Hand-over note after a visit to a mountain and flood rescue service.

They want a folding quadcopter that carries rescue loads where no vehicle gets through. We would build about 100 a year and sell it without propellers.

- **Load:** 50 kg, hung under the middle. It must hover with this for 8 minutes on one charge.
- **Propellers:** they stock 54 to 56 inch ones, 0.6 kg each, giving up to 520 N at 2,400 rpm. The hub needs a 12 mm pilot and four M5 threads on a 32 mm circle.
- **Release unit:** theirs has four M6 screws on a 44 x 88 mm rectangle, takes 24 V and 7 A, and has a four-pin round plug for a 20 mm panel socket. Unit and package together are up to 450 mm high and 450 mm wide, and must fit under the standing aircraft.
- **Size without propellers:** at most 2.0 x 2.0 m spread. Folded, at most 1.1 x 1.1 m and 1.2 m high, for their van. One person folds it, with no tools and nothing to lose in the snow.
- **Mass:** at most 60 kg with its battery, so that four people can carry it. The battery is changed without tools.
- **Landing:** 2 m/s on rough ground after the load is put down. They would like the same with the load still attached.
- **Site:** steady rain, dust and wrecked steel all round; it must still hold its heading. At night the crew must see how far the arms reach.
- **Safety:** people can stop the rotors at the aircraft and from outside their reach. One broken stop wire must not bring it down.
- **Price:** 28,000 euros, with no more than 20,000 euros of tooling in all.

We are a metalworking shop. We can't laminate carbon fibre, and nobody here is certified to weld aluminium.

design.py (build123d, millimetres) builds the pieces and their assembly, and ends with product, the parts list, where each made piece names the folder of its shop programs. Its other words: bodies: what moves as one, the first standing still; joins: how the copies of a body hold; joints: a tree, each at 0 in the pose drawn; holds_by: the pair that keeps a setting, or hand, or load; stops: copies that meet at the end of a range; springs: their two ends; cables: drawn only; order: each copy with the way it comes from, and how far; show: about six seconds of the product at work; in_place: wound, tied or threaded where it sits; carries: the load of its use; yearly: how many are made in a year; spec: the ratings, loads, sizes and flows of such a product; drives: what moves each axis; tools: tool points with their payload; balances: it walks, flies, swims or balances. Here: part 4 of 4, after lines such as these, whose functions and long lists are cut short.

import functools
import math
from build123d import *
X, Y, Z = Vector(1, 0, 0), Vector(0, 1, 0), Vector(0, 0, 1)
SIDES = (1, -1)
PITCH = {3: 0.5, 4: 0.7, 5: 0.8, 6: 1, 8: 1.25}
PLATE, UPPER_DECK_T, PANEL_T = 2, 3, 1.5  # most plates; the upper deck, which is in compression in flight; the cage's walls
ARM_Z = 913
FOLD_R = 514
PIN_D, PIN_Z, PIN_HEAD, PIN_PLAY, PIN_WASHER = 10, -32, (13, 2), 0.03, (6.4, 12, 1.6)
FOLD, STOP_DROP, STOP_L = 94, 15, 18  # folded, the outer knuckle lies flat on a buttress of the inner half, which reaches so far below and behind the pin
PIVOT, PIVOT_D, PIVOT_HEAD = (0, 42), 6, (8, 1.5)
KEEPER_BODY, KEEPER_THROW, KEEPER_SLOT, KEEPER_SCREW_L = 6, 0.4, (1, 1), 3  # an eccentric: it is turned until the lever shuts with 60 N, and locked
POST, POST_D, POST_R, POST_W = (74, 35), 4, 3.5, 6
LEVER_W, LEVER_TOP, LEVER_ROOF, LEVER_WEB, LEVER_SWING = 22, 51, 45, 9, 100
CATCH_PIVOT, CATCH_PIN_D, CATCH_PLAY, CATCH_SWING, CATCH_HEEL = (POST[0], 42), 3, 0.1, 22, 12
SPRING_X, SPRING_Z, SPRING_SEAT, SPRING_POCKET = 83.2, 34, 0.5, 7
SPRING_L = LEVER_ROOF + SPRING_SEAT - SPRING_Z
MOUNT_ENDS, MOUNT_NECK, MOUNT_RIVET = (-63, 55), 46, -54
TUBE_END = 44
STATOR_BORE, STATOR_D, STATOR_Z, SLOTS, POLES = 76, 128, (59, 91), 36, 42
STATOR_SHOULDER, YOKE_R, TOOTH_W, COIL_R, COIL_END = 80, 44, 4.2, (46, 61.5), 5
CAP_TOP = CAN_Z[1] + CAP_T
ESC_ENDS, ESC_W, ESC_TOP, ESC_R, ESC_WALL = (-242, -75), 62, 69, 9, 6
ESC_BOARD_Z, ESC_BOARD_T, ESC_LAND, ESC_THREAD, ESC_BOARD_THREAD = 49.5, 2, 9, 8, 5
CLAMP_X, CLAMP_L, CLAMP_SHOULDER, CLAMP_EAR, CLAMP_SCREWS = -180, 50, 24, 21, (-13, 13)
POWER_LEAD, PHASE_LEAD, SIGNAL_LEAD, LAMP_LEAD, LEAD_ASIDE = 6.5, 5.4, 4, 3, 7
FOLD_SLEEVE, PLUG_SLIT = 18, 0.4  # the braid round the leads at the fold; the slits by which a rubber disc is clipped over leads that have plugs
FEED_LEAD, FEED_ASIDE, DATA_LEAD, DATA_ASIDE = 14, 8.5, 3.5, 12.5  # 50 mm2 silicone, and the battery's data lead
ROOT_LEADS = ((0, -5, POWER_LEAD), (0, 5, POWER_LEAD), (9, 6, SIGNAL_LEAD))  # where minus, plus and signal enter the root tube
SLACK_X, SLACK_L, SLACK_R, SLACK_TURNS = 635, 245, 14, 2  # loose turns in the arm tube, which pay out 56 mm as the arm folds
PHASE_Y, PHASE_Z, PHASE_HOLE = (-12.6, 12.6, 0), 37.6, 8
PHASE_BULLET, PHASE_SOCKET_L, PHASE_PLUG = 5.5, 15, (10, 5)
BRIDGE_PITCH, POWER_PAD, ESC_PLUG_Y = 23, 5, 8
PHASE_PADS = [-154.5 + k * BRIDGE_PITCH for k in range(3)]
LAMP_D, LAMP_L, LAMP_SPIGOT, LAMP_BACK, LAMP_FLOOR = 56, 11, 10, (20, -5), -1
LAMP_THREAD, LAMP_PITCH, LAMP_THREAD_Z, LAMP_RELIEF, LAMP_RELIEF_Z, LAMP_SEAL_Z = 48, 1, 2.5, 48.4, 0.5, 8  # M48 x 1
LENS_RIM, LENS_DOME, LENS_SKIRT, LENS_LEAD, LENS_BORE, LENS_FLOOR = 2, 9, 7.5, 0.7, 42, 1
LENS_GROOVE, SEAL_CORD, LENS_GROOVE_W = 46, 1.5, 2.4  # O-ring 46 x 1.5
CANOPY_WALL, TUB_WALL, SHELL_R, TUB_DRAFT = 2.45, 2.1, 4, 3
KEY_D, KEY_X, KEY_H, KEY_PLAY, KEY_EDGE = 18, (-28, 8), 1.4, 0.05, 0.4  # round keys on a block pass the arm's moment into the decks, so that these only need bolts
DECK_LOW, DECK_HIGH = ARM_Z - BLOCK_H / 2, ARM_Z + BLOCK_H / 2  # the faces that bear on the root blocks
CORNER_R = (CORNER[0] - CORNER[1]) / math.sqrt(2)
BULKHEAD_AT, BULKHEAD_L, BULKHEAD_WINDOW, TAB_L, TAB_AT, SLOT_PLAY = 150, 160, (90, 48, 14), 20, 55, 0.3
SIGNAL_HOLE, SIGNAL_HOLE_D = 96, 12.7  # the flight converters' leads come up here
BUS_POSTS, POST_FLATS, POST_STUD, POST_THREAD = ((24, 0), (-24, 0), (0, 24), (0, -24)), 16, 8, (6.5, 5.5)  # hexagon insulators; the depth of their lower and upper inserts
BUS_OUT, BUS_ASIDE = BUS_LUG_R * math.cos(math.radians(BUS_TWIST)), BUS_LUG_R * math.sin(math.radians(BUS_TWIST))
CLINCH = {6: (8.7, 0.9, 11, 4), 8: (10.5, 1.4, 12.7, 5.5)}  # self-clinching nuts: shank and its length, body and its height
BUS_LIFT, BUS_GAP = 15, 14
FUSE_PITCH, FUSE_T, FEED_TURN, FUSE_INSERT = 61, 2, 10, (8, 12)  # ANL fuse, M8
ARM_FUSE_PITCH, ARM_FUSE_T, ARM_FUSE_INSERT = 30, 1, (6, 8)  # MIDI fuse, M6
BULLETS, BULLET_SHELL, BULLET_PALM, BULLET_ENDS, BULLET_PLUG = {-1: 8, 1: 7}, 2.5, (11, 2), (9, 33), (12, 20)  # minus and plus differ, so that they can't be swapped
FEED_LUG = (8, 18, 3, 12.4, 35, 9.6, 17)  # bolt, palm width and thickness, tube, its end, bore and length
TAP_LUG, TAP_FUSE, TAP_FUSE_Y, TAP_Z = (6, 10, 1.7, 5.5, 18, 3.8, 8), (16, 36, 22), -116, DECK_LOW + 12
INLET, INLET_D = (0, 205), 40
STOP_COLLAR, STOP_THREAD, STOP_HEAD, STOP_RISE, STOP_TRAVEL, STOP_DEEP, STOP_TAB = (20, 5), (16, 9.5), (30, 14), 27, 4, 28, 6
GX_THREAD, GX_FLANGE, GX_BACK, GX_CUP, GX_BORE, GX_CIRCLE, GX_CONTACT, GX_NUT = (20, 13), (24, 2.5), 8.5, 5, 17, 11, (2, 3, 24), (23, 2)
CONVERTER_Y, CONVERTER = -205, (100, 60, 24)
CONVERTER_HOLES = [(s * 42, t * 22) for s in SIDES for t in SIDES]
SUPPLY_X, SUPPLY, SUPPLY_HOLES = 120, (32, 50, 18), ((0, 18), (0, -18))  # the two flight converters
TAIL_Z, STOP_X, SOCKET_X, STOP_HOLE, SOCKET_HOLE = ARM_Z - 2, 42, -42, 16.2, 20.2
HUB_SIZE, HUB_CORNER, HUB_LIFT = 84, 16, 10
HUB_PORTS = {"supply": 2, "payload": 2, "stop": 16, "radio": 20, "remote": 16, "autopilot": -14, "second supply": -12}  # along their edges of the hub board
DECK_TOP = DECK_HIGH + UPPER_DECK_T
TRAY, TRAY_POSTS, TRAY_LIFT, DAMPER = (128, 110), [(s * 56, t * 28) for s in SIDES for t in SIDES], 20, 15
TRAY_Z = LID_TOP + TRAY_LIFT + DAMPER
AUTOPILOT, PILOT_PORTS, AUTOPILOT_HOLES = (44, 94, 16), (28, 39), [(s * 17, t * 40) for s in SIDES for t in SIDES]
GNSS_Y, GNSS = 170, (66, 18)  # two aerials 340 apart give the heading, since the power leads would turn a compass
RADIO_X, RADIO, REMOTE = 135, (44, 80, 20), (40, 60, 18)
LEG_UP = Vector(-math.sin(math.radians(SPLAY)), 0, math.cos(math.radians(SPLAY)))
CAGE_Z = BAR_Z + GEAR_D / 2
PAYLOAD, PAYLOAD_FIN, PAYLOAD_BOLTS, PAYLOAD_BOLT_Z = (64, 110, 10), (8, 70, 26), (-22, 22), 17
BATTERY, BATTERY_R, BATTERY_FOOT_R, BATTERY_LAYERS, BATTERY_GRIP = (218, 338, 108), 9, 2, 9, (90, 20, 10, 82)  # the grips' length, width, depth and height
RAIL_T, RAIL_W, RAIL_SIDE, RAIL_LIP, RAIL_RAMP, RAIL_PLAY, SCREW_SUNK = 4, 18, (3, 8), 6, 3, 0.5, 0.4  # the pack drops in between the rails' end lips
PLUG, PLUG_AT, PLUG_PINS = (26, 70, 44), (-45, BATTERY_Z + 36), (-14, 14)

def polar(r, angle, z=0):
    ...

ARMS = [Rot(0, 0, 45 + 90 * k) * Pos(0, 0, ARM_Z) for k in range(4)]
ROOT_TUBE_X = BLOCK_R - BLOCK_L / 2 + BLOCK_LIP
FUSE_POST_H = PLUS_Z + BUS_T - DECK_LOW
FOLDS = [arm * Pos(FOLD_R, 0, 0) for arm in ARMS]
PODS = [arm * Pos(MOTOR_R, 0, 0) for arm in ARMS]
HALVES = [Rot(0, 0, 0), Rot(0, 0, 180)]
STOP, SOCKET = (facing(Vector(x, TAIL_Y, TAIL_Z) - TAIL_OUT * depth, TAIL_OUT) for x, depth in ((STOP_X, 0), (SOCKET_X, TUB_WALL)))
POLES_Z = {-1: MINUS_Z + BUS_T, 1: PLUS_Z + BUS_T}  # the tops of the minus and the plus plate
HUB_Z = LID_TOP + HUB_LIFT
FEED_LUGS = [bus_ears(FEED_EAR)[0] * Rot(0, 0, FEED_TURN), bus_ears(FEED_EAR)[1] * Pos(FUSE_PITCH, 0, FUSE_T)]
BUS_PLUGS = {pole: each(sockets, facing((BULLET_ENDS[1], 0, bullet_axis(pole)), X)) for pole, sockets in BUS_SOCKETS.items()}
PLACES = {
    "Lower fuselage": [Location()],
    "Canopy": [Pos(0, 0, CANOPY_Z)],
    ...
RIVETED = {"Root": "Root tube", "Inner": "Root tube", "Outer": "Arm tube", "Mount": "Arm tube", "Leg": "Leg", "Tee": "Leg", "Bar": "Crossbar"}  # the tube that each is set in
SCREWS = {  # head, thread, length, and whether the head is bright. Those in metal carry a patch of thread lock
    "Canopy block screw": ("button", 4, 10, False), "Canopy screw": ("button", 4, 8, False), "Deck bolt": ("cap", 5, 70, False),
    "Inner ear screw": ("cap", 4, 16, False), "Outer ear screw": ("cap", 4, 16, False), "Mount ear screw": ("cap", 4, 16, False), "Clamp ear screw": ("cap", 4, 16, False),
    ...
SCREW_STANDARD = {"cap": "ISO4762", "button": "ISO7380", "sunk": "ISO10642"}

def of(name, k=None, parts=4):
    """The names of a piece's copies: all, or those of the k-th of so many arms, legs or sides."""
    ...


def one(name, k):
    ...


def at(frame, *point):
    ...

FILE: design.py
def way(frame, direction):
    return [round(v, 5) for v in (frame * Pos(direction)).position - frame.position]


def put(name, k=None, toward=Z, travel=40, parts=4):
    """Steps that bring these copies in from a direction of their own; those that come the same way go together."""
    steps = {}
    for copy in of(name, k, parts):
        steps.setdefault(tuple(way(PLACES[name][int(copy.rpartition("-")[2]) - 1], toward)), []).append(copy)
    return [{"put": copies, "from": list(direction), "travel": travel} for direction, copies in steps.items()]


def group(name, steps, direction, travel):
    return [{"group": name, "steps": steps}, {"put": ["@" + name], "from": list(direction), "travel": travel}]


def first(*copies):
    return [{"put": list(copies)}]


def made(name, material, finish, **more):
    return {name: {"folder": name.lower().replace(" ", "_"), "material": material, "finish": finish, **more}}


def unit(name, sold_as, material, finish, grams, *threads, **more):
    return {name: {"bought": sold_as, "material": material, "finish": finish, "grams": grams, **({"threads": list(threads)} if threads else {}), **more}}


def thread(male, d, start, end, pitch=None):
    return {"male": male, "d": d, "pitch": pitch or PITCH[d], "from": list(start), "to": list(end)}


def tapped(d, spots, z0, z1):
    return [thread(False, d, (x, y, z0), (x, y, z1)) for x, y in spots]


AL, AL_HARD, STAINLESS = "aluminium 6061-T6", "aluminium 7075-T6", "stainless steel 303"
BLACK, CARBON, PANEL = "#0d0d0f anodised aluminium", "#17181a anodised aluminium", "#2c2e32 anodised aluminium"
MOTOR = "frameless outrunner motor 12832, 36 slots, 42 poles, 45 rpm/V, 76 V, 98 A rated, 195 A peak"
STOP_BUTTON = "emergency stop button 16 mm, 30 mm head, twist release, 2 NC"
PAYLOAD_SOCKET = "round panel connector for a 20 mm hole, reversed type with 4 hollow contacts, 250 V, 10 A"
ARM_RIVET, CAGE_RIVET = "blind rivet 4.8 x 10, dome, aluminium, grip 4 to 6", "blind rivet 4.8 x 8, dome, aluminium, grip 2.5 to 4"
CENTRE = [(0, 0)]
POLE_NAMES, LEAD_COLOUR = {"Minus": -1, "Plus": 1}, {-1: "black", 1: "red"}

PIECES = {
    **made("Canopy", "ABS", "#111214 paint"), **made("Lower fuselage", "ABS", "#111214 paint"), **made("Arm root", "ABS", "#17181a plastic"),
    **{k: v for name in ("Root tube", "Arm tube", "Leg", "Crossbar", "Skid", "Lower deck", "Upper deck", "Bulkhead", "Avionics plate", "Autopilot tray") for k, v in made(name, AL_HARD, CARBON).items()},
    **{k: v for name in ("End panel", "Side panel", "Cage top", "Cage floor", "Cage divider") for k, v in made(name, AL, PANEL).items()},
    **{k: v for name in ("Motor mount", "Motor base", "Bell cap", "Controller clamp", "Controller floor", "Controller case", "Skid tee", "Leg socket", "Corner block", "Payload mount")
       for k, v in made(name, AL, BLACK).items()},
    **{name: made("Corner block", AL, BLACK)["Corner block"] for name in ("Canopy block", "Edge block", "Divider block")},
    **{k: v for name in ("Cage corner", "Battery rail", "Battery runner") for k, v in made(name, "PA12", "#141416 plastic").items()}, **made("Bus sheet", "PC", "black plastic"),
    **{k: v for name in ("Root block", "Inner hinge half", "Outer hinge half", "Latch lever", "Safety catch", "Tee cap", "Tee saddle") for k, v in made(name, AL_HARD, BLACK).items()},
    **made("Catch spring", "stainless steel 304", "stainless steel"),
    **{k: v for name in ("Rotor shaft", "Thrust retainer", "Inner spacer") for k, v in made(name, STAINLESS, "stainless steel").items()},
    **{k: v for name in ("Hinge pin", "Lever pin", "Keeper pin") for k, v in made(name, "alloy steel 42CrMo4", "nickel").items()},
    **made("Rotor ring", "mild steel S235", "black paint"), **made("Bus plate", "copper", "tin"),
    **made("Lamp body", AL, BLACK, threads=[thread(False, LAMP_THREAD, (0, 0, LAMP_THREAD_Z), (0, 0, LAMP_SEAL_Z), LAMP_PITCH)]),
    **made("Lamp lens", "PC", "clear", threads=[thread(True, LAMP_THREAD, (0, 0, -LENS_SKIRT), (0, 0, -LENS_GROOVE_W), LAMP_PITCH)]),
    **{k: v for name in ("Root grommet", "Lead seal", "Lamp seal", "Skid collar") for k, v in made(name, "rubber EPDM", "black rubber").items()}, **made("Thermal pad", "silicone", "grey rubber"),
    **{k: v for name in ("Canopy gasket", "Controller gasket", "Root seal") for k, v in made(name, "foam", "black foam").items()},
    **{k: v for name in ("Controller board", "Hub board") for k, v in made(name, "FR4", "green").items()}, **made("Lamp board", "FR4", "white"),
    **{name: {"bought": f"{SCREW_STANDARD[head]} M{d}x{length}", "finish": "stainless steel" if bright else "blackened steel"} for name, (head, d, length, bright) in SCREWS.items()},
    **{k: v for name in ("Root", "Inner", "Outer", "Mount") for k, v in unit(f"{name} rivet", ARM_RIVET, "aluminium AlMg3.5", "aluminium", 0.6, set=True).items()},
    **{k: v for name in ("Leg", "Tee", "Bar") for k, v in unit(f"{name} rivet", ARM_RIVET, "aluminium AlMg3.5", BLACK, 0.6, set=True).items()},
    **unit("Cage rivet", CAGE_RIVET, "aluminium AlMg3.5", BLACK, 0.55, set=True),
    "Keeper screw": {"bought": f"ISO4026 M3x{KEEPER_SCREW_L}", "finish": "stainless steel"},
    "Hinge pin washer": {"bought": "ISO7089 M6", "finish": "stainless steel"},
    "Lever washer": {"bought": "DIN137 M6", "finish": "stainless steel"},
    "Rail nut": {"bought": "ISO10511 M4", "finish": "stainless steel"},
    "Post pin": {"bought": f"ISO2338 {POST_D}x{LEVER_W}", "finish": "stainless steel"},
    "Catch pin": {"bought": f"ISO2338 {CATCH_PIN_D}x{LEVER_W}", "finish": "stainless steel"},
    "Bearing inner ring": {"bought": "BEARING 6004"},
    "Bearing outer ring": {"bought": "BEARING 6004"},
    "Lens seal": {"bought": f"ORING {LENS_GROOVE}x{SEAL_CORD}"},
    **unit("Hinge bush", "plain bush 10 x 12 x 15, solid bronze, greased", "phosphor bronze", "bronze", 4.6),
    **unit("Wave spring", "wave spring washer for bearing 6004, 41.6 x 35 x 0.5, 3.2 free, 75 N at 2", "spring steel", "blackened spring steel", 1.6, flexible=True),
    **unit("Circlip", "bore circlip DIN 472 42 x 1.75, groove 44.5 x 1.85", "spring steel", "blackened spring steel", 5.4),
    **unit("Stator core", MOTOR, "electrical steel", "grey steel", 1194), **unit("Stator winding", MOTOR, "copper", "copper", 600), **unit("Magnet ring", MOTOR, "neodymium", "nickel", 295),
    **unit("Phase socket", "bullet socket 5.5 mm, 100 A, 180 A for 10 s, closed end, in a panel sleeve for an 8 mm hole", "gilded brass in pa66", "black plastic", 3),
    **unit("Phase plug", "bullet plug 5.5 mm, 100 A, 180 A for 10 s, sleeved", "gilded brass in pa66", "black plastic", 2.5),
    **unit("Signal bush", "snap bushing for a 12.7 mm hole, bore 9.5, panel to 3.2, nylon", "pa66", "black plastic", 0.5),
    **unit("Inlet grommet", "three-hole rubber grommet for a 40 mm hole, 2 x 14 and 3.5, 2 mm panel", "rubber", "black rubber", 7),
    **unit("Edge trim", "rubber edge trim, U profile for 2 mm sheet, 250 long", "rubber", "black rubber", 4),
    **unit("Cable tie", "cable tie 4.8 x 200, nylon, 220 N", "pa66", "black plastic", 1.5, flexible=True),
    **unit("Battery strap", "battery strap 20 x 800, hook and loop webbing", "webbing", "black fabric", 20, flexible=True),
    **unit("Arm strap", "choke strap 20 x 1200, hook and loop webbing with a sewn eye", "webbing", "black fabric", 30, flexible=True),
    **unit("Battery", "smart lithium battery 18S 66.6 V 44 Ah 15 C in a hard case, with protection board, thermistor, charge gauge on CAN and anti-spark socket", "lithium cells in a PC-ABS case",
           "#141418 plastic", 17500),
    **unit("Battery plug", "anti-spark battery plug, keyed and latching, 2 poles 300 A, 650 A for 10 s, and 2 data pins", "pa6", "black plastic", 110),
    **unit("Bus spacer", "standoff insulator 16 x 15, two inserts M5", "glass-filled polyester", "red plastic", 7,
           *tapped(5, CENTRE, 0, POST_THREAD[0]), *tapped(5, CENTRE, BUS_LIFT, BUS_LIFT - POST_THREAD[1])),
    **unit("Bus standoff", "standoff insulator 16 x 14, insert and stud M5", "glass-filled polyester", "red plastic", 8,
           thread(True, 5, (0, 0, 0), (0, 0, -POST_STUD)), *tapped(5, CENTRE, BUS_GAP, BUS_GAP - POST_THREAD[1])),
    "Lug nut": {"bought": "CLINCH M6"},
    **unit("Feed nut", "self-clinching nut M8, for a 10.5 mm hole", "steel", "zinc steel", 3.7, *tapped(8, CENTRE, CLINCH[8][3], -CLINCH[8][1])),
    **unit("Hub standoff", "hexagon standoff M3 x 10, female-female, 5.5 across flats, brass", "brass", "brass", 1.7, *tapped(3, CENTRE, 0, HUB_LIFT)),
    **unit("Tray post", "hexagon standoff M4 x 20, female-female, 7 across flats, brass", "brass", "brass", 5, *tapped(4, CENTRE, 0, TRAY_LIFT)),
    **unit("Damper", "soft bellows damper 15 x 15 M4, 0.25 N/mm, for 20 to 50 g, stud 10 mm and tapped hole", "silicone bonded to steel", "black rubber", 3,
           thread(True, 4, (0, 0, 0), (0, 0, -10)), *tapped(4, CENTRE, DAMPER, DAMPER - 6)),
    **{k: v for name, pole in POLE_NAMES.items() for k, v in unit(f"{name} socket", f"shrouded bullet socket {BULLETS[pole]} mm, 150 A, on an M6 palm", "gilded copper in pa66", LEAD_COLOUR[pole] + " plastic", 11).items()},
    **{k: v for name, pole in POLE_NAMES.items() for k, v in unit(f"{name} plug", f"shrouded bullet plug {BULLETS[pole]} mm, 150 A, for 8 AWG", "gilded brass in pa66", LEAD_COLOUR[pole] + " plastic", 7).items()},
    **unit("Arm fuse", "MIDI fuse 125 A 80 V DC, M6", "ceramic and copper", "white plastic", 5),
    **unit("Arm fuse post", "standoff insulator 16 x 35, inserts M6 and M5", "glass-filled polyester", "red plastic", 16,
           *tapped(5, CENTRE, 0, POST_THREAD[0]), *tapped(6, CENTRE, FUSE_POST_H, FUSE_POST_H - ARM_FUSE_INSERT[1])),
    **unit("Feed lug", "bare ring terminal 50 mm2, M8", "copper", "tin", 16),
    **unit("Tap lug", "bare ring terminal 6 mm2, M6", "copper", "tin", 2.1), **unit("Converter fuse", "in-line holder with blade fuse 10 A 80 V DC, adhesive foot", "pa66", "black plastic", 12),
    **unit("Fuse insulator", "standoff insulator 20 x 35, inserts M8 and M5", "glass-filled polyester", "red plastic", 24,
           *tapped(5, CENTRE, 0, POST_THREAD[0]), *tapped(8, CENTRE, FUSE_POST_H, FUSE_POST_H - FUSE_INSERT[1])),
    **unit("Main fuse", "ANL fuse 400 A 80 V DC", "ceramic and copper", "white plastic", 30),
    **unit("Converter", "DC-DC converter 36 to 100 V in, 24 V 8 A out, current-limited, fused, potted", "aluminium", "aluminium", 260, *tapped(4, CONVERTER_HOLES, 0, 8)),
    **unit("Flight converter", "DC-DC converter 36 to 100 V in, 12 V 3 A out, fused input, potted", "aluminium", "aluminium", 45, *tapped(4, SUPPLY_HOLES, 0, 8)),
    **unit("Autopilot", "flight controller 5 V 3 W, two supply inputs, three inertial sensors, two barometers, two CAN buses", "aluminium and plastic", "orange plastic", 75, *tapped(3, AUTOPILOT_HOLES, 0, 8)),
    **unit("Satellite receiver", "RTK satellite receiver for moving-baseline heading, 5 V 1 W, CAN", "ABS", "black plastic", 50),
    **unit("Radio", "control and telemetry radio 12 V 5 W, two aerials", "aluminium", "dark grey paint", 95),
    **unit("Stop receiver", "radio stop receiver 12 V 1 W, two latching relay contacts, paired with two hand-held stop buttons", "ABS", "dark grey plastic", 60),
    **unit("Stop body", STOP_BUTTON, "pa6", "black plastic", 5, thread(True, 16, (0, 0, -STOP_THREAD[1]), (0, 0, -0.5), 1)), **unit("Stop head", STOP_BUTTON, "pa6", "red plastic", 6),
    **unit("Stop nut", STOP_BUTTON, "pa6", "grey plastic", 1.5, thread(False, 16, (0, 0, -5.9), (0, 0, -TUB_WALL), 1)), **unit("Stop contacts", STOP_BUTTON, "pa6", "grey plastic", 5),
    **unit("Socket shell", PAYLOAD_SOCKET, "zinc alloy, nickel plated", "nickel", 14.9, thread(True, GX_THREAD[0], (0, 0, 0), (0, 0, GX_THREAD[1]), 1)),
    **unit("Socket insert", PAYLOAD_SOCKET, "phenolic", "black plastic", 2.4), **unit("Socket pins", PAYLOAD_SOCKET, "brass, silver plated", "brass", 2),
    **unit("Socket nut", PAYLOAD_SOCKET, "brass, nickel plated", "nickel", 2.4, thread(False, GX_THREAD[0], (0, 0, TUB_WALL), (0, 0, TUB_WALL + GX_NUT[1]), 1)),
    **unit("Socket cap", "dust cap for a GX20 socket", "rubber", "black rubber", 2),
}

ARM_PIECES = ("Outer hinge half", "Hinge bush", "Outer ear screw", "Outer rivet", "Keeper pin", "Keeper screw", "Post pin", "Arm tube", "Motor mount", "Mount ear screw", "Mount rivet", "Motor screw",
              "Motor base", "Stator core", "Stator winding", "Bearing outer ring", "Wave spring", "Circlip", "Controller clamp", "Clamp ear screw", "Controller floor", "Controller floor screw", "Lead seal",
              "Controller gasket", "Controller case", "Case screw", "Thermal pad", "Controller board", "Controller board screw", "Phase socket", "Phase plug", "Lamp body", "Lamp screw", "Lamp seal",
              "Lamp board", "Lamp board screw", "Lamp lens", "Lens seal")
MOVING = {
    "arm": ARM_PIECES,
    "rotor": ("Rotor shaft", "Bell cap", "Cap screw", "Rotor ring", "Can screw", "Magnet ring", "Bearing inner ring", "Inner spacer", "Thrust retainer", "Retainer screw"),
    "lever": ("Latch lever", "Lever pin", "Lever pin screw", "Catch pin", "Catch spring"),
    "catch": ("Safety catch",),
}
FOUR = range(4)


def joins(k):
    """What is bonded, pressed, clamped, plugged or riveted in arm k, and on leg k."""
    def here(name):
        return one(name, (0, 1, 1, 0)[k] if name == "Crossbar" else k)

    pairs = [("Root tube", "Root block", "glue"), ("Arm root", "Root tube", "glue"), ("Root seal", "Root tube", "press"), ("Root grommet", "Root block", "press"),
             ("Inner hinge half", "Root tube", "clamp"), ("Outer hinge half", "Arm tube", "clamp"), ("Motor mount", "Arm tube", "clamp"), ("Controller clamp", "Arm tube", "clamp"),
             ("Post pin", "Outer hinge half", "glue"), ("Catch pin", "Latch lever", "glue"), ("Lamp seal", "Lamp body", "press"),
             ("Stator core", "Motor base", "glue"), ("Magnet ring", "Rotor ring", "glue"), ("Thermal pad", "Controller case", "glue"),
             ("Leg", "Skid tee", "glue"), ("Leg", "Leg socket", "glue"), *[(half, held, "clamp") for half in ("Tee cap", "Tee saddle") for held in ("Leg", "Crossbar")],
             *[(f"{pole} plug", f"{pole} socket", "press") for pole in POLE_NAMES]]  # the bullets' slit pins spring in their sockets
    seated = [("Hinge bush", "Outer hinge half", "glue"), ("Circlip", "Motor base", "snap"), ("Phase socket", "Controller case", "glue")]
    return [*[[here(a), here(b), how] for a, b, how in pairs], *[[copy, here(seat), how] for name, seat, how in seated for copy in of(name, k)],
            [of("Bearing outer ring", k)[1], here("Motor base"), "press"], *[[plug, socket, "press"] for plug, socket in zip(of("Phase plug", k), of("Phase socket", k))],
            *[[seal, here(seat), "press"] for seal, seat in zip(of("Lead seal", k), ("Controller clamp", "Controller floor"))],
            *[[rivet, here(held), "stake"] for name, held in RIVETED.items() for rivet in of(f"{name} rivet", k)],  # blind rivets, swollen by their mandrels
            [here("Cage rivet"), one("Crossbar", k % 2), "stake"], [here("Bulkhead"), "Lower deck-1", "glue"],
            [here("Skid tee"), one("Skid", k // 2), "glue"], [here("Skid collar"), one("Skid", k // 2), "press"],
            [here("Cable tie"), one("Crossbar", k % 2), "tie"], [here("Cable tie"), "Cage floor-1", "tie"],
            [here("Arm strap"), here("Leg"), "tie"]]


def joints(k):
    n, fold = k + 1, FOLDS[k]
    return [
        {"name": f"lever {n}", "type": "hinge", "on": "frame", "moves": f"lever {n}", "at": at(fold, PIVOT[0], 0, PIVOT[1]), "axis": way(fold, -Y), "range": [0, LEVER_SWING],
         "after": {f"catch {n}": CATCH_SWING}, "holds_by": [one("Safety catch", k), one("Post pin", k)]},
        {"name": f"catch {n}", "type": "hinge", "on": f"lever {n}", "moves": f"catch {n}", "at": at(fold, CATCH_PIVOT[0], 0, CATCH_PIVOT[1]), "axis": way(fold, -Y), "range": [0, CATCH_SWING]},
        {"name": f"fold {n}", "type": "hinge", "on": "frame", "moves": f"arm {n}", "at": at(fold, 0, 0, PIN_Z), "axis": way(fold, Y), "range": [0, FOLD],
         "after": {f"catch {n}": CATCH_SWING, f"lever {n}": LEVER_SWING}, "holds_by": [one("Latch lever", k), one("Keeper pin", k)]},
        {"name": f"rotor {n}", "type": "hinge", "on": f"arm {n}", "moves": f"rotor {n}", "at": at(PODS[k], 0, 0, CAP_TOP), "axis": [0, 0, (-1) ** k]},
    ]


def stops(k):
    """The latch draws the hinge's faces together against the arm's weight; lift presses them harder."""
    pairs = [("fold", 0, "Outer hinge half", "Inner hinge half"), ("fold", FOLD, "Outer hinge half", "Inner hinge half"), ("lever", 0, "Latch lever", "Post pin"),
             ("lever", LEVER_SWING, "Latch lever", "Inner hinge half"), ("catch", 0, "Safety catch", "Latch lever"), ("catch", CATCH_SWING, "Safety catch", "Latch lever")]
    return [{"joint": f"{joint} {k + 1}", "at": angle, "between": [one(a, k), one(b, k)]} for joint, angle, a, b in pairs]


def build_motor(k):
    lower, upper = ([f"Bearing {which} ring-{2 * k + i}" for which in ("outer", "inner")] for i in (1, 2))
    clips = of("Circlip", k)
    bell = [*first(one("Bell cap", k)), *put("Rotor shaft", k, -Z, 70), *put("Cap screw", k), *put("Rotor ring", k, -Z, 70), *put("Can screw", k), *put("Magnet ring", k, -Z, 60)]
    stack = [upper, clips[1:], of("Inner spacer", k), lower, of("Wave spring", k), clips[:1]]
    return [*first(one("Motor base", k)), *[{"put": copies, "from": [0, 0, -1], "travel": 70} for copies in stack],
            {"put": [one("Stator core", k), one("Stator winding", k)], "from": [0, 0, 1], "travel": 60},
            *group(f"bell {k + 1}", bell, Z, 70), *put("Thrust retainer", k, -Z), *put("Retainer screw", k)]


def fit_controller(k):
    """The leads are soldered to the board before it goes into the case; the slit seals are clipped over them, and their plugs pass the port."""
    sockets = {"put": of("Phase socket", k), "path": [way(ARMS[k], X * -(ESC_WALL + 1)), [0, 0, -20]]}
    case = [*first(one("Controller case", k)), *put("Thermal pad", k, -Z), *put("Controller board", k), *put("Controller board screw", k), sockets]
    seals = [{"put": [seal], "from": [0, 0, 1], "travel": 20} for seal in of("Lead seal", k)]
    return [*put("Controller clamp", k, X, 320), *put("Clamp ear screw", k), *put("Controller floor", k), *put("Controller floor screw", k), *seals, *put("Controller gasket", k),
            *group(f"case {k + 1}", case, Z, 50), *put("Case screw", k, travel=90)]


def build_arm(k):
    n, out = k + 1, way(ARMS[k], X)
    half = [*first(one("Outer hinge half", k)), *put("Hinge bush", k), *put("Keeper pin", k), *put("Keeper screw", k)]
    lens = [*first(one("Lamp lens", k)), *put("Lens seal", k, -Z)]
    lamp = [*first(one("Lamp body", k)), *put("Lamp seal", k, -Z), *put("Lamp board", k), *put("Lamp board screw", k), *group(f"lens {n}", lens, out, 30)]
    return [*first(one("Arm tube", k)), *group(f"outer half {n}", half, way(ARMS[k], -X), 100), *put("Outer ear screw", k), *put("Outer rivet", k, travel=20),
            *fit_controller(k), *put("Motor mount", k, X, 130), *put("Mount ear screw", k), *put("Mount rivet", k, travel=20),
            *group(f"lamp {n}", lamp, out, 40), *put("Lamp screw", k), *put("Phase plug", k, travel=15), *group(f"motor {n}", build_motor(k), Z, 60), *put("Motor screw", k, travel=90)]


def fit_arm(k):
    """The leads' plugs are pushed down the root tube; grommet and plugs are then reached through the arm's hatch."""
    n = k + 1
    lever = [*first(one("Latch lever", k)), *put("Catch spring", k, -Z), *put("Safety catch", k, -Z), *put("Catch pin", k)]
    swing = {"at": at(FOLDS[k], PIVOT[0], 0, PIVOT[1]), "axis": way(FOLDS[k], -Y), "angle": LEVER_SWING / 2}
    return [*group(f"arm {n}", build_arm(k), way(ARMS[k], X), 100), *put("Hinge pin", k, travel=80), *put("Hinge pin washer", k), *put("Hinge pin screw", k),
            {"group": f"lever {n}", "steps": lever}, {"put": [f"@lever {n}"], "turn": swing, "from": [0, 0, 1], "travel": 60},
            {"put": of("Lever washer", k), "from": [0, 0, 1], "travel": 30}, *put("Lever pin", k), *put("Lever pin screw", k), *put("Post pin", k),
            {"put": of("Root grommet", k), "path": [way(ARMS[k], X * -35), [0, 0, 80]]}, *put("Minus plug", k, travel=15), *put("Plus plug", k, travel=15)]


def build_side(k):
    """A skid with its two legs."""
    legs = (2 * k, 2 * k + 1)
    return [*first(one("Skid", k)), *[step for i in legs for step in put("Skid tee", i, Y * SIDES[i % 2], 280)], *put("Skid collar", k, travel=120, parts=2), *put("Leg", k, X, 80, 2),
            *put("Leg socket", k, LEG_UP, 90, 2), *put("Leg rivet", k, parts=2)]


def build_cage():
    """On the crossbars, from the floor up."""
    floor = [*first("Cage floor-1"), *put("Corner block", 0, parts=2), *put("Divider block", 0, parts=2), *put("Cage floor screw"), *put("Payload mount", toward=-Z), *put("Payload mount screw"),
             *put("Crossbar", toward=-Z, travel=60), *put("Cage rivet"), {"put": of("Cable tie"), "in_place": "tied"},
             *put("Cage divider", toward=Y), *put("Payload mount bolt", travel=180), *put("Divider block", 1, parts=2), *put("Divider screw", travel=180)]
    ends = []
    for k in (0, 1):
        end = [*first(one("End panel", k)), *put("Corner block", 2 + k, Y), *put("End panel screw", 2 + k)]
        ends += [*group(f"end {k + 1}", end, way(HALVES[k], -Y), 40), *put("End panel screw", k)]
    top = [*first("Cage top-1"), *put("Edge block", toward=-Z), *put("Cage top screw"), *put("Battery rail"), *put("Rail screw"), *put("Rail nut")]
    return [*floor, *ends, *group("cage top", top, Z, 40), *put("Battery runner"), *put("Runner screw"), *put("Side panel"), *put("Side panel screw"), *put("Cage corner"), *put("Cage corner screw")]


def fit_root(k):
    """Block and tube are bonded and riveted on the bench, and pushed out through the shell from inside until the keys drop into the deck."""
    n = k + 1
    root = [*first(one("Root block", k)), *put("Root tube", k, X, 120), *put("Root rivet", k, travel=20)]
    path = [[0, 0, KEY_H + 0.05], way(ARMS[k], X * (CORNER_R - FOLD_R)), [0, 0, 80]]
    return [{"group": f"root {n}", "steps": root}, {"put": [f"@root {n}"], "path": path}, *put("Root seal", k, travel=280), *put("Arm root", k, X, 280),
            *put("Inner hinge half", k, X, 100), *put("Inner ear screw", k), *put("Inner rivet", k, travel=20)]


def build_fuselage():
    steps = [*first("Lower fuselage-1"), *put("Lower deck", travel=80), *[step for k in FOUR for step in fit_root(k)]]
    steps += [step for name in ("Inlet grommet", "Bus sheet", "Bus spacer", "Arm fuse post", "Fuse insulator", "Converter", "Flight converter", "Converter fuse") for step in put(name, travel=80)]
    steps += [*put("Floor screw"), *put("Bus post screw"),
              {"put": ["Stop body-1", "Stop head-1"], "from": way(STOP, Z), "travel": 30}, *put("Stop nut", toward=-Z, travel=20), *put("Stop contacts", toward=-Z, travel=10),
              {"put": ["Socket shell-1", "Socket insert-1", "Socket pins-1"], "from": way(SOCKET, -Z), "travel": 20}, *put("Socket nut"), *put("Socket cap")]
    for level, pole in enumerate(POLE_NAMES):
        plate = [*first(one("Bus plate", level)), *put("Lug nut", level, parts=2), *put("Feed nut", level, parts=2)]
        steps += group(f"{pole} plate", plate, Z, 80)
        steps += [step for name in (("Bus screw", "Main fuse", "Arm fuse", "Arm fuse screw") if level else ("Bus standoff",)) + (f"{pole} socket",) for step in put(name, travel=80)]
        steps += [step for name in ("Bus socket screw", "Tap lug", "Tap lug screw", "Feed lug", "Feed screw") for step in put(name, level, travel=80, parts=2)]
    return steps + put("Fuse screw", travel=80) + put("Bulkhead", toward=Y, travel=80) + put("Edge trim", travel=10)


def build_upper_deck():
    return [*first("Upper deck-1"), *put("Canopy block"), *put("Canopy block screw"), *put("Signal bush"), *put("Satellite receiver"), *put("Radio"), *put("Stop receiver")]


def build_avionics():
    tray = [*first("Autopilot tray-1"), *put("Autopilot"), *put("Autopilot screw")]
    return [*first("Avionics plate-1"), *put("Hub standoff"), *put("Hub screw", 0, parts=2), *put("Hub board"), *put("Hub screw", 1, parts=2),
            *put("Tray post"), *put("Tray post screw"), *put("Damper"), *group("tray", tray, Z, 40), *put("Tray screw")]


def lead(d, finish, *points):
    """A cable through points (body, frame, place in that frame, direction in that frame)."""
    return {"d": d, "finish": finish, "through": [[body, at(frame, *place), way(frame, Vector(direction).normalized())] for body, frame, place, direction in points]}


def slack(k, start):
    """The points of a lead's loose turns in arm k, from an angle about the tube's axis."""
    quarters, rise = 4 * SLACK_TURNS, SLACK_L / (2 * math.pi * SLACK_TURNS)
    spots = [polar(SLACK_R, start + 90 * q) for q in range(quarters + 1)]
    return [(f"arm {k + 1}", ARMS[k], (SLACK_X + SLACK_L * q / quarters, p.X, p.Y), (rise, -p.Y, p.X)) for q, p in enumerate(spots)]


def arm_leads(k):
    root, pod, arm = ARMS[k], PODS[k], f"arm {k + 1}"
    under, y = ESC_BOARD_Z - ESC_BOARD_T, LEAD_ASIDE
    leads = []
    for (pole, plugs), entry in zip(BUS_PLUGS.items(), ROOT_LEADS):  # 8 AWG silicone
        z, x = entry[1] - 6, CLAMP_X - pole * POWER_PAD
        leads.append(lead(POWER_LEAD, LEAD_COLOUR[pole] + " rubber", ("frame", plugs[k], (0, 0, BULLET_PLUG[1]), Z), ("frame", root, (ROOT_TUBE_X - 6, *entry[:2]), X),
                          ("frame", root, (FOLD_R - 90, 0, z), X), (arm, root, (FOLD_R + 60, 0, z), X), *slack(k, 90 * pole), (arm, pod, (x - 20 + z, 0, z), X), (arm, pod, (x, 0, 20), Z), (arm, pod, (x, 0, under), Z)))
    leads.append(lead(SIGNAL_LEAD, "grey rubber", ("frame", root, (52, 0, HUB_Z + 4.5 - ARM_Z), X), ("frame", root, (84, 6, HUB_Z + 4.5 - ARM_Z), X),
                      ("frame", root, (112, 12, DECK_HIGH - ARM_Z), (1, 0, -1.2)), ("frame", root, (145, 9, 7), X),
                      ("frame", root, (ROOT_TUBE_X - 5, *ROOT_LEADS[2][:2]), X), ("frame", root, (FOLD_R - 90, 9, -6), X), (arm, root, (FOLD_R + 60, 9, -6), X), *slack(k, 0), (arm, pod, (CLAMP_X - 26, y, -6), X),
                      (arm, pod, (CLAMP_X, y, 20), Z), (arm, pod, (CLAMP_X, y, 32), Z), (arm, pod, (CLAMP_X, ESC_PLUG_Y, under - 5), Z)))
    leads.append(lead(FOLD_SLEEVE, "black fabric", ("frame", root, (FOLD_R - 90, 2, -6), X), (arm, root, (FOLD_R + 60, 2, -6), X)))  # aramid braid; it also keeps the three leads out of the joint's faces
    leads.append(lead(LAMP_LEAD, "black rubber", (arm, pod, (CLAMP_X, -ESC_PLUG_Y, under - 5), -Z), (arm, pod, (CLAMP_X, -y, 32), -Z), (arm, pod, (CLAMP_X, -y, 20), -Z),
                      (arm, pod, (CLAMP_X + 20, -y, 0), X), (arm, pod, (TUBE_END - 10, 0, 0), X), (arm, pod, (MOUNT_ENDS[1] + LAMP_FLOOR, 0, 0), X)))
    for pad, y in zip(PHASE_PADS, PHASE_Y):
        x, z, socket = -math.sqrt((COIL_R[1] - 1.5) ** 2 - y * y), STATOR_Z[0] - COIL_END - 1.5, ESC_ENDS[1] - PHASE_SOCKET_L
        aside = [(arm, pod, (pad + 30, y, PHASE_Z), X)] if y else []
        leads.append(lead(PHASE_LEAD, "black rubber", (arm, pod, (pad, 0, under), (0.5, y / 40, -0.87)), *aside, (arm, pod, (socket, y, PHASE_Z), X)))
        leads.append(lead(PHASE_LEAD, "black rubber", (arm, pod, (ESC_ENDS[1] + PHASE_PLUG[1], y, PHASE_Z), (1, 0, 0.35)), (arm, pod, (x, y, z), (0.15, 0, 1))))
    return leads


def wire(d, finish, *points):
    """A cable on the frame through points (place, direction)."""
    return lead(d, finish, *[("frame", Location(), place, direction) for place, direction in points])


def power_leads():
    plug_x, plug_y = -(BATTERY[0] + PLUG[0]) / 2, PLUG_AT[0] + PLUG[1] / 2
    feeds = [wire(FEED_LEAD, LEAD_COLOUR[pole] + " rubber", ((plug_x, plug_y, z), Y), ((plug_x, 150, z), Y), ((-67, INLET[1], z), X), ((x - 45, INLET[1], z), X), ((x, INLET[1], z + 45), Z),
                  ((x, INLET[1], DECK_LOW - 4), Z), ((x, INLET[1] - 44, DECK_LOW + 40), -Y), (at(end, FEED_LUG[4], 0, FEED_LUG[3] / 2), way(end, -X)))
             for pole, end in zip(POLES_Z, FEED_LUGS) for x, z in [(pole * FEED_ASIDE, PLUG_AT[1] - pole * FEED_ASIDE)]]
    ends = [(at(lug, TAP_LUG[4], 0, TAP_LUG[3] / 2), way(lug, X)) for lug in PLACES["Tap lug"]]
    minus, plus = ends[:3], ends[3:]
    converter, fuse, inner = CONVERTER_Y + CONVERTER[1] / 2, TAP_FUSE[1] / 2, SUPPLY_X - SUPPLY[0] / 2
    payload = [wire(4, "black rubber", minus[0], ((BUS_ASIDE, converter, TAP_Z), -Y)), wire(4, "red rubber", plus[0], ((-BUS_ASIDE, TAP_FUSE_Y + fuse, TAP_Z), -Y)),
               wire(4, "red rubber", ((-BUS_ASIDE, TAP_FUSE_Y - fuse, TAP_Z), -Y), ((-BUS_ASIDE, converter, TAP_Z), -Y)),
               wire(5, "grey rubber", ((-28, converter, TAP_Z), Y), ((-28, 5 - BULKHEAD_AT, TAP_Z), Y), *[(polar(92, a, DECK_LOW + 4), polar(1, a - 90)) for a in (235, 180, 125)],
                    ((-32, BULKHEAD_AT - 5, TAP_Z), Y), (at(SOCKET, 0, 0, -GX_BACK - GX_CUP), way(SOCKET, Z)))]
    flight = [wire(3, LEAD_COLOUR[pole] + " rubber", lugs[1 + k], ((side * inner, -side * pole * BUS_ASIDE, TAP_Z), X * side)) for pole, lugs in ((-1, minus), (1, plus)) for k, side in enumerate(SIDES)]
    return [*feeds, *payload, *flight]


def signal_leads():
    edge, board, pilot, box = HUB_SIZE / 2, HUB_Z + 4.5, TRAY_Z + PLATE + AUTOPILOT[2], DECK_TOP + 10
    (near, far), ports, puck = PILOT_PORTS, HUB_PORTS, GNSS_Y - GNSS[0] / 2
    plug_x, plug_z, data_y = -(BATTERY[0] + PLUG[0]) / 2, PLUG_AT[1] - 19, INLET[1] + DATA_ASIDE
    return [
        *[wire(3, "black rubber", ((s * (SUPPLY_X - 10), 0, DECK_LOW + SUPPLY[2]), Z), ((s * SIGNAL_HOLE, 0, DECK_HIGH - 8), Z), ((s * SIGNAL_HOLE, 0, DECK_TOP + 3), Z),
               ((s * (SIGNAL_HOLE - 14), ports["supply"], board), X * -s), ((s * edge, ports["supply"], board), X * -s)) for s in SIDES],
        wire(4, "grey rubber", ((edge, ports["autopilot"], board), X), ((edge + 14, ports["autopilot"], board), X), ((82, ports["autopilot"], board + 24), Z), ((58, ports["autopilot"], pilot + 12), -X),
             ((24, -near, pilot + 16), -X), ((9, -near, pilot), -Z)),
        wire(3, "black rubber", ((ports["second supply"], -edge, board), -Y), ((ports["second supply"], -72, board + 24), Z), ((-9, -far - 14, pilot + 14), Y), ((-9, -far, pilot), -Z)),
        *[wire(3, "black rubber", ((9, s * far, pilot), Z), ((9, s * (far + 14), pilot + 13), Y * s), ((6, s * 98, DECK_TOP + 26), (0, s, -0.8)), ((0, s * puck, DECK_TOP + 6), Y * s)) for s in SIDES],
        wire(3, "black rubber", ((9, near, pilot), Z), ((24, near, pilot + 16), X), ((80, near, pilot - 10), (1, 0, -1)), ((RADIO_X - RADIO[0] / 2, near, box), X)),
        wire(3, "black rubber", ((edge, ports["radio"], board), X), ((RADIO_X - RADIO[0] / 2, ports["radio"], box), X)),
        wire(4, "grey rubber", ((-edge, ports["remote"], board), -X), ((REMOTE[0] / 2 - RADIO_X, ports["remote"], box), -X)),
        wire(DATA_LEAD, "grey rubber", ((plug_x, PLUG_AT[0] + PLUG[1] / 2, plug_z), Y), ((plug_x, 160, plug_z), Y), ((-60, data_y, plug_z), X), ((0, data_y, plug_z + 60), Z), ((0, data_y, DECK_HIGH - 10), Z),
             ((-42, 195, box), (-0.3, -1, 0)), ((-36, 120, box + 4), (0.2, -1, 0.3)), ((-9, far + 14, pilot + 13), -Y), ((-9, far, pilot), -Z)),
        *[wire(4, "grey rubber", ((x0, edge, board), Y), ((math.copysign(20, x), 86, DECK_HIGH + 1), (0, 1, -0.7)), ((math.copysign(32, x), BULKHEAD_AT, ARM_Z + 6), Y), (at(end, 0, 0, -depth), way(end, Z)))
          for x0, x, end, depth in ((ports["stop"], STOP_X, STOP, STOP_DEEP), (ports["payload"], SOCKET_X, SOCKET, GX_BACK + GX_CUP))],
    ]


def every(joint, value):
    return {f"{joint} {k + 1}": value for k in FOUR}


product = {
    "name": "Folding heavy-lift rescue quadcopter",
    "yearly": 100,
    "pieces": PIECES,
    "bodies": {"frame": ["Lower deck-1"], **{f"{body} {k + 1}": [c for name in names for c in of(name, k)] for body, names in MOVING.items() for k in FOUR}, "stop button": ["Stop head-1"]},
    "joins": [*[join for k in FOUR for join in joins(k)], ["Canopy gasket-1", "Lower fuselage-1", "glue"], ["Bus sheet-1", "Lower deck-1", "glue"], ["Socket cap-1", "Socket shell-1", "press"],
              *[[bush, "Upper deck-1", "snap"] for bush in of("Signal bush")], ["Inlet grommet-1", "Lower fuselage-1", "press"], ["Socket insert-1", "Socket shell-1", "press"],
              *[[nut, one("Bus plate", level), "press"] for level in (0, 1) for name in ("Lug nut", "Feed nut") for nut in of(name, level, 2)],  # clinched: the copper flows into their grooves
              *[[copy, "Upper deck-1", "glue"] for name in ("Satellite receiver", "Radio", "Stop receiver") for copy in of(name)], ["Converter fuse-1", "Lower deck-1", "glue"],  # double-sided tape
              ["Battery plug-1", "Battery-1", "press"],  # its sprung contacts and its latch hold it
              *[[strap, "Battery-1", "tie"] for strap in of("Battery strap")]],  # hook and loop, drawn tight
    "joints": [*[joint for k in FOUR for joint in joints(k)],
               {"name": "stop button", "type": "slide", "on": "frame", "moves": "stop button", "at": at(STOP, 0, 0, STOP_RISE), "axis": way(STOP, -Z), "range": [0, STOP_TRAVEL], "holds_by": ["Stop head-1", "Stop body-1"]}],
    "stops": [stop for k in FOUR for stop in stops(k)],
    "springs": [{"copy": one("Catch spring", k), "from": [f"catch {k + 1}", at(FOLDS[k], SPRING_X, 0, SPRING_Z)], "to": [f"lever {k + 1}", at(FOLDS[k], SPRING_X, 0, SPRING_Z + SPRING_L)]} for k in FOUR],
    # Direct drive: 45 rpm/V is 0.21 N m an ampere, so 20.9 N m takes 98 A and 40.6 N m 191 A in the phases; 2,400 rpm at full thrust.
    # The propellers, of 54 to 56 inches, are not fitted: their thrust stands under "loads"
    "drives": [{"joint": f"rotor {k + 1}", "by": [one("Stator core", k), one("Magnet ring", k)], "rated": 20.9, "peak": 40.6, "speed": 14400} for k in FOUR],

    "tools": [{"on": "Payload mount-1", "at": [0, 0, CAGE_Z - PAYLOAD[2]], "payload_kg": 50}],
    "balances": True,
    # Rails
    #   66.6 V (75.6 full), 246 A in loaded hover at 60 kg, 615 A for seconds: battery, plug, two 50 mm2 leads, 400 A fuse, bus plates
    #   24 V 8 A, for the payload alone: converter, fed from the bus plates through a 10 A fuse, straight to the payload socket
    #   12 V 3 A, twice: two flight converters, each from its own ears of the bus plates, to the hub board. A feeds the radio, B the stop receiver
    #   5 V 1 A, twice: a regulator on each 12 V rail of the hub board, for the autopilot's two inputs; either keeps it and the satellite receivers going
    #   12 V and 3.3 V on each controller board, from its own converter: gate drivers, lamp and processor
    # Loads and inputs
    #   Each motor: three plugged phase leads from its controller board; no brake, no encoder. The board measures its current, and a comparator cuts the gates at 200 A; its transistors take 100 A steadily, and 180 A for 10 s
    #   Each controller: two plugged 8 AWG leads from the bus plates, plus through a 125 A fuse (62 A hover, 155 A for seconds)
    #   Each controller: one signal lead from the hub board with throttle pulse, speed signal, enable and their return, all through optocouplers
    #   Each lamp: a two-core lead from its controller board
    #   Autopilot: two leads from the hub board, one to each satellite receiver, one to the radio, and the battery's data lead (volts, amperes, charge, temperature)
    #   Payload: release and loaded signals from the hub board, through resistors and clamps
    #   Stop: two channels, one from each 12 V rail, feed the enable lines; each runs through a contact of the tail button and a contact of the stop receiver.
    #   Either device opens both and shuts all twelve gate drivers down without software; one broken wire does not. The button is pressed while anyone is near the rotors,
    #   and is twisted out while a hand-held stop still holds the receiver open; that is released, and pressed in an emergency, from outside the rotors' reach.
    #   There are two hand-held stops, for the pilot and for whoever stands by the aircraft; either opens the receiver's contacts
    # The leads are drawn through as the arms and decks go on; the small plugs of the signal leads are not drawn
    "cables": [*[cable for k in FOUR for cable in arm_leads(k)], *power_leads(), *signal_leads()],
    "order": [
        *build_cage(),
        *group("right gear", build_side(0), X, 200), *group("left gear", build_side(1), -X, 200), *put("Tee saddle", toward=Y), *put("Tee cap", toward=-Y), *put("Tee screw"), *put("Tee rivet"), *put("Bar rivet"),
        *group("fuselage", build_fuselage(), Z, 60), *group("upper deck", build_upper_deck(), Z, 60), *put("Deck bolt", travel=90),
        *[step for k in FOUR for step in fit_arm(k)], *group("avionics", build_avionics(), Z, 40), *put("Avionics screw", travel=80),
        *put("Canopy gasket", travel=130), *put("Canopy", travel=130), *put("Canopy screw"),
        {"put": ["Battery-1"], "path": [[0, 0, RAIL_LIP + 0.2], [0, -480, 0]]}, {"put": of("Battery strap") + of("Arm strap"), "in_place": "wound"}, *put("Battery plug", travel=30),
    ],
    "show": [
        {"light": True, "seconds": 0.3},
        {"move": every("rotor", 1800), "seconds": 1.8, "steady": True},
        {"move": every("catch", CATCH_SWING), "seconds": 0.2},
        {"move": every("lever", LEVER_SWING), "seconds": 0.5},
        {"move": every("fold", FOLD), "seconds": 1.3},
        {"move": every("fold", 0), "seconds": 1.3},
        {"move": every("lever", 0), "seconds": 0.5},
        {"move": every("catch", 0), "seconds": 0.2},
        {"move": every("rotor", 2880), "seconds": 1, "steady": True},
    ],
    "carries": [{"on": ["Payload mount-1"], "newtons": 500}],
    "spec": {
        "grams": 57500,
        "size": [1768, 1768, 1050],
        "volts": 66.6,
        "watts": 16400,
        "loads": [{"on": one("Rotor shaft", k), "newtons": 520, "way": [0, 0, 1]} for k in FOUR],
    },
}
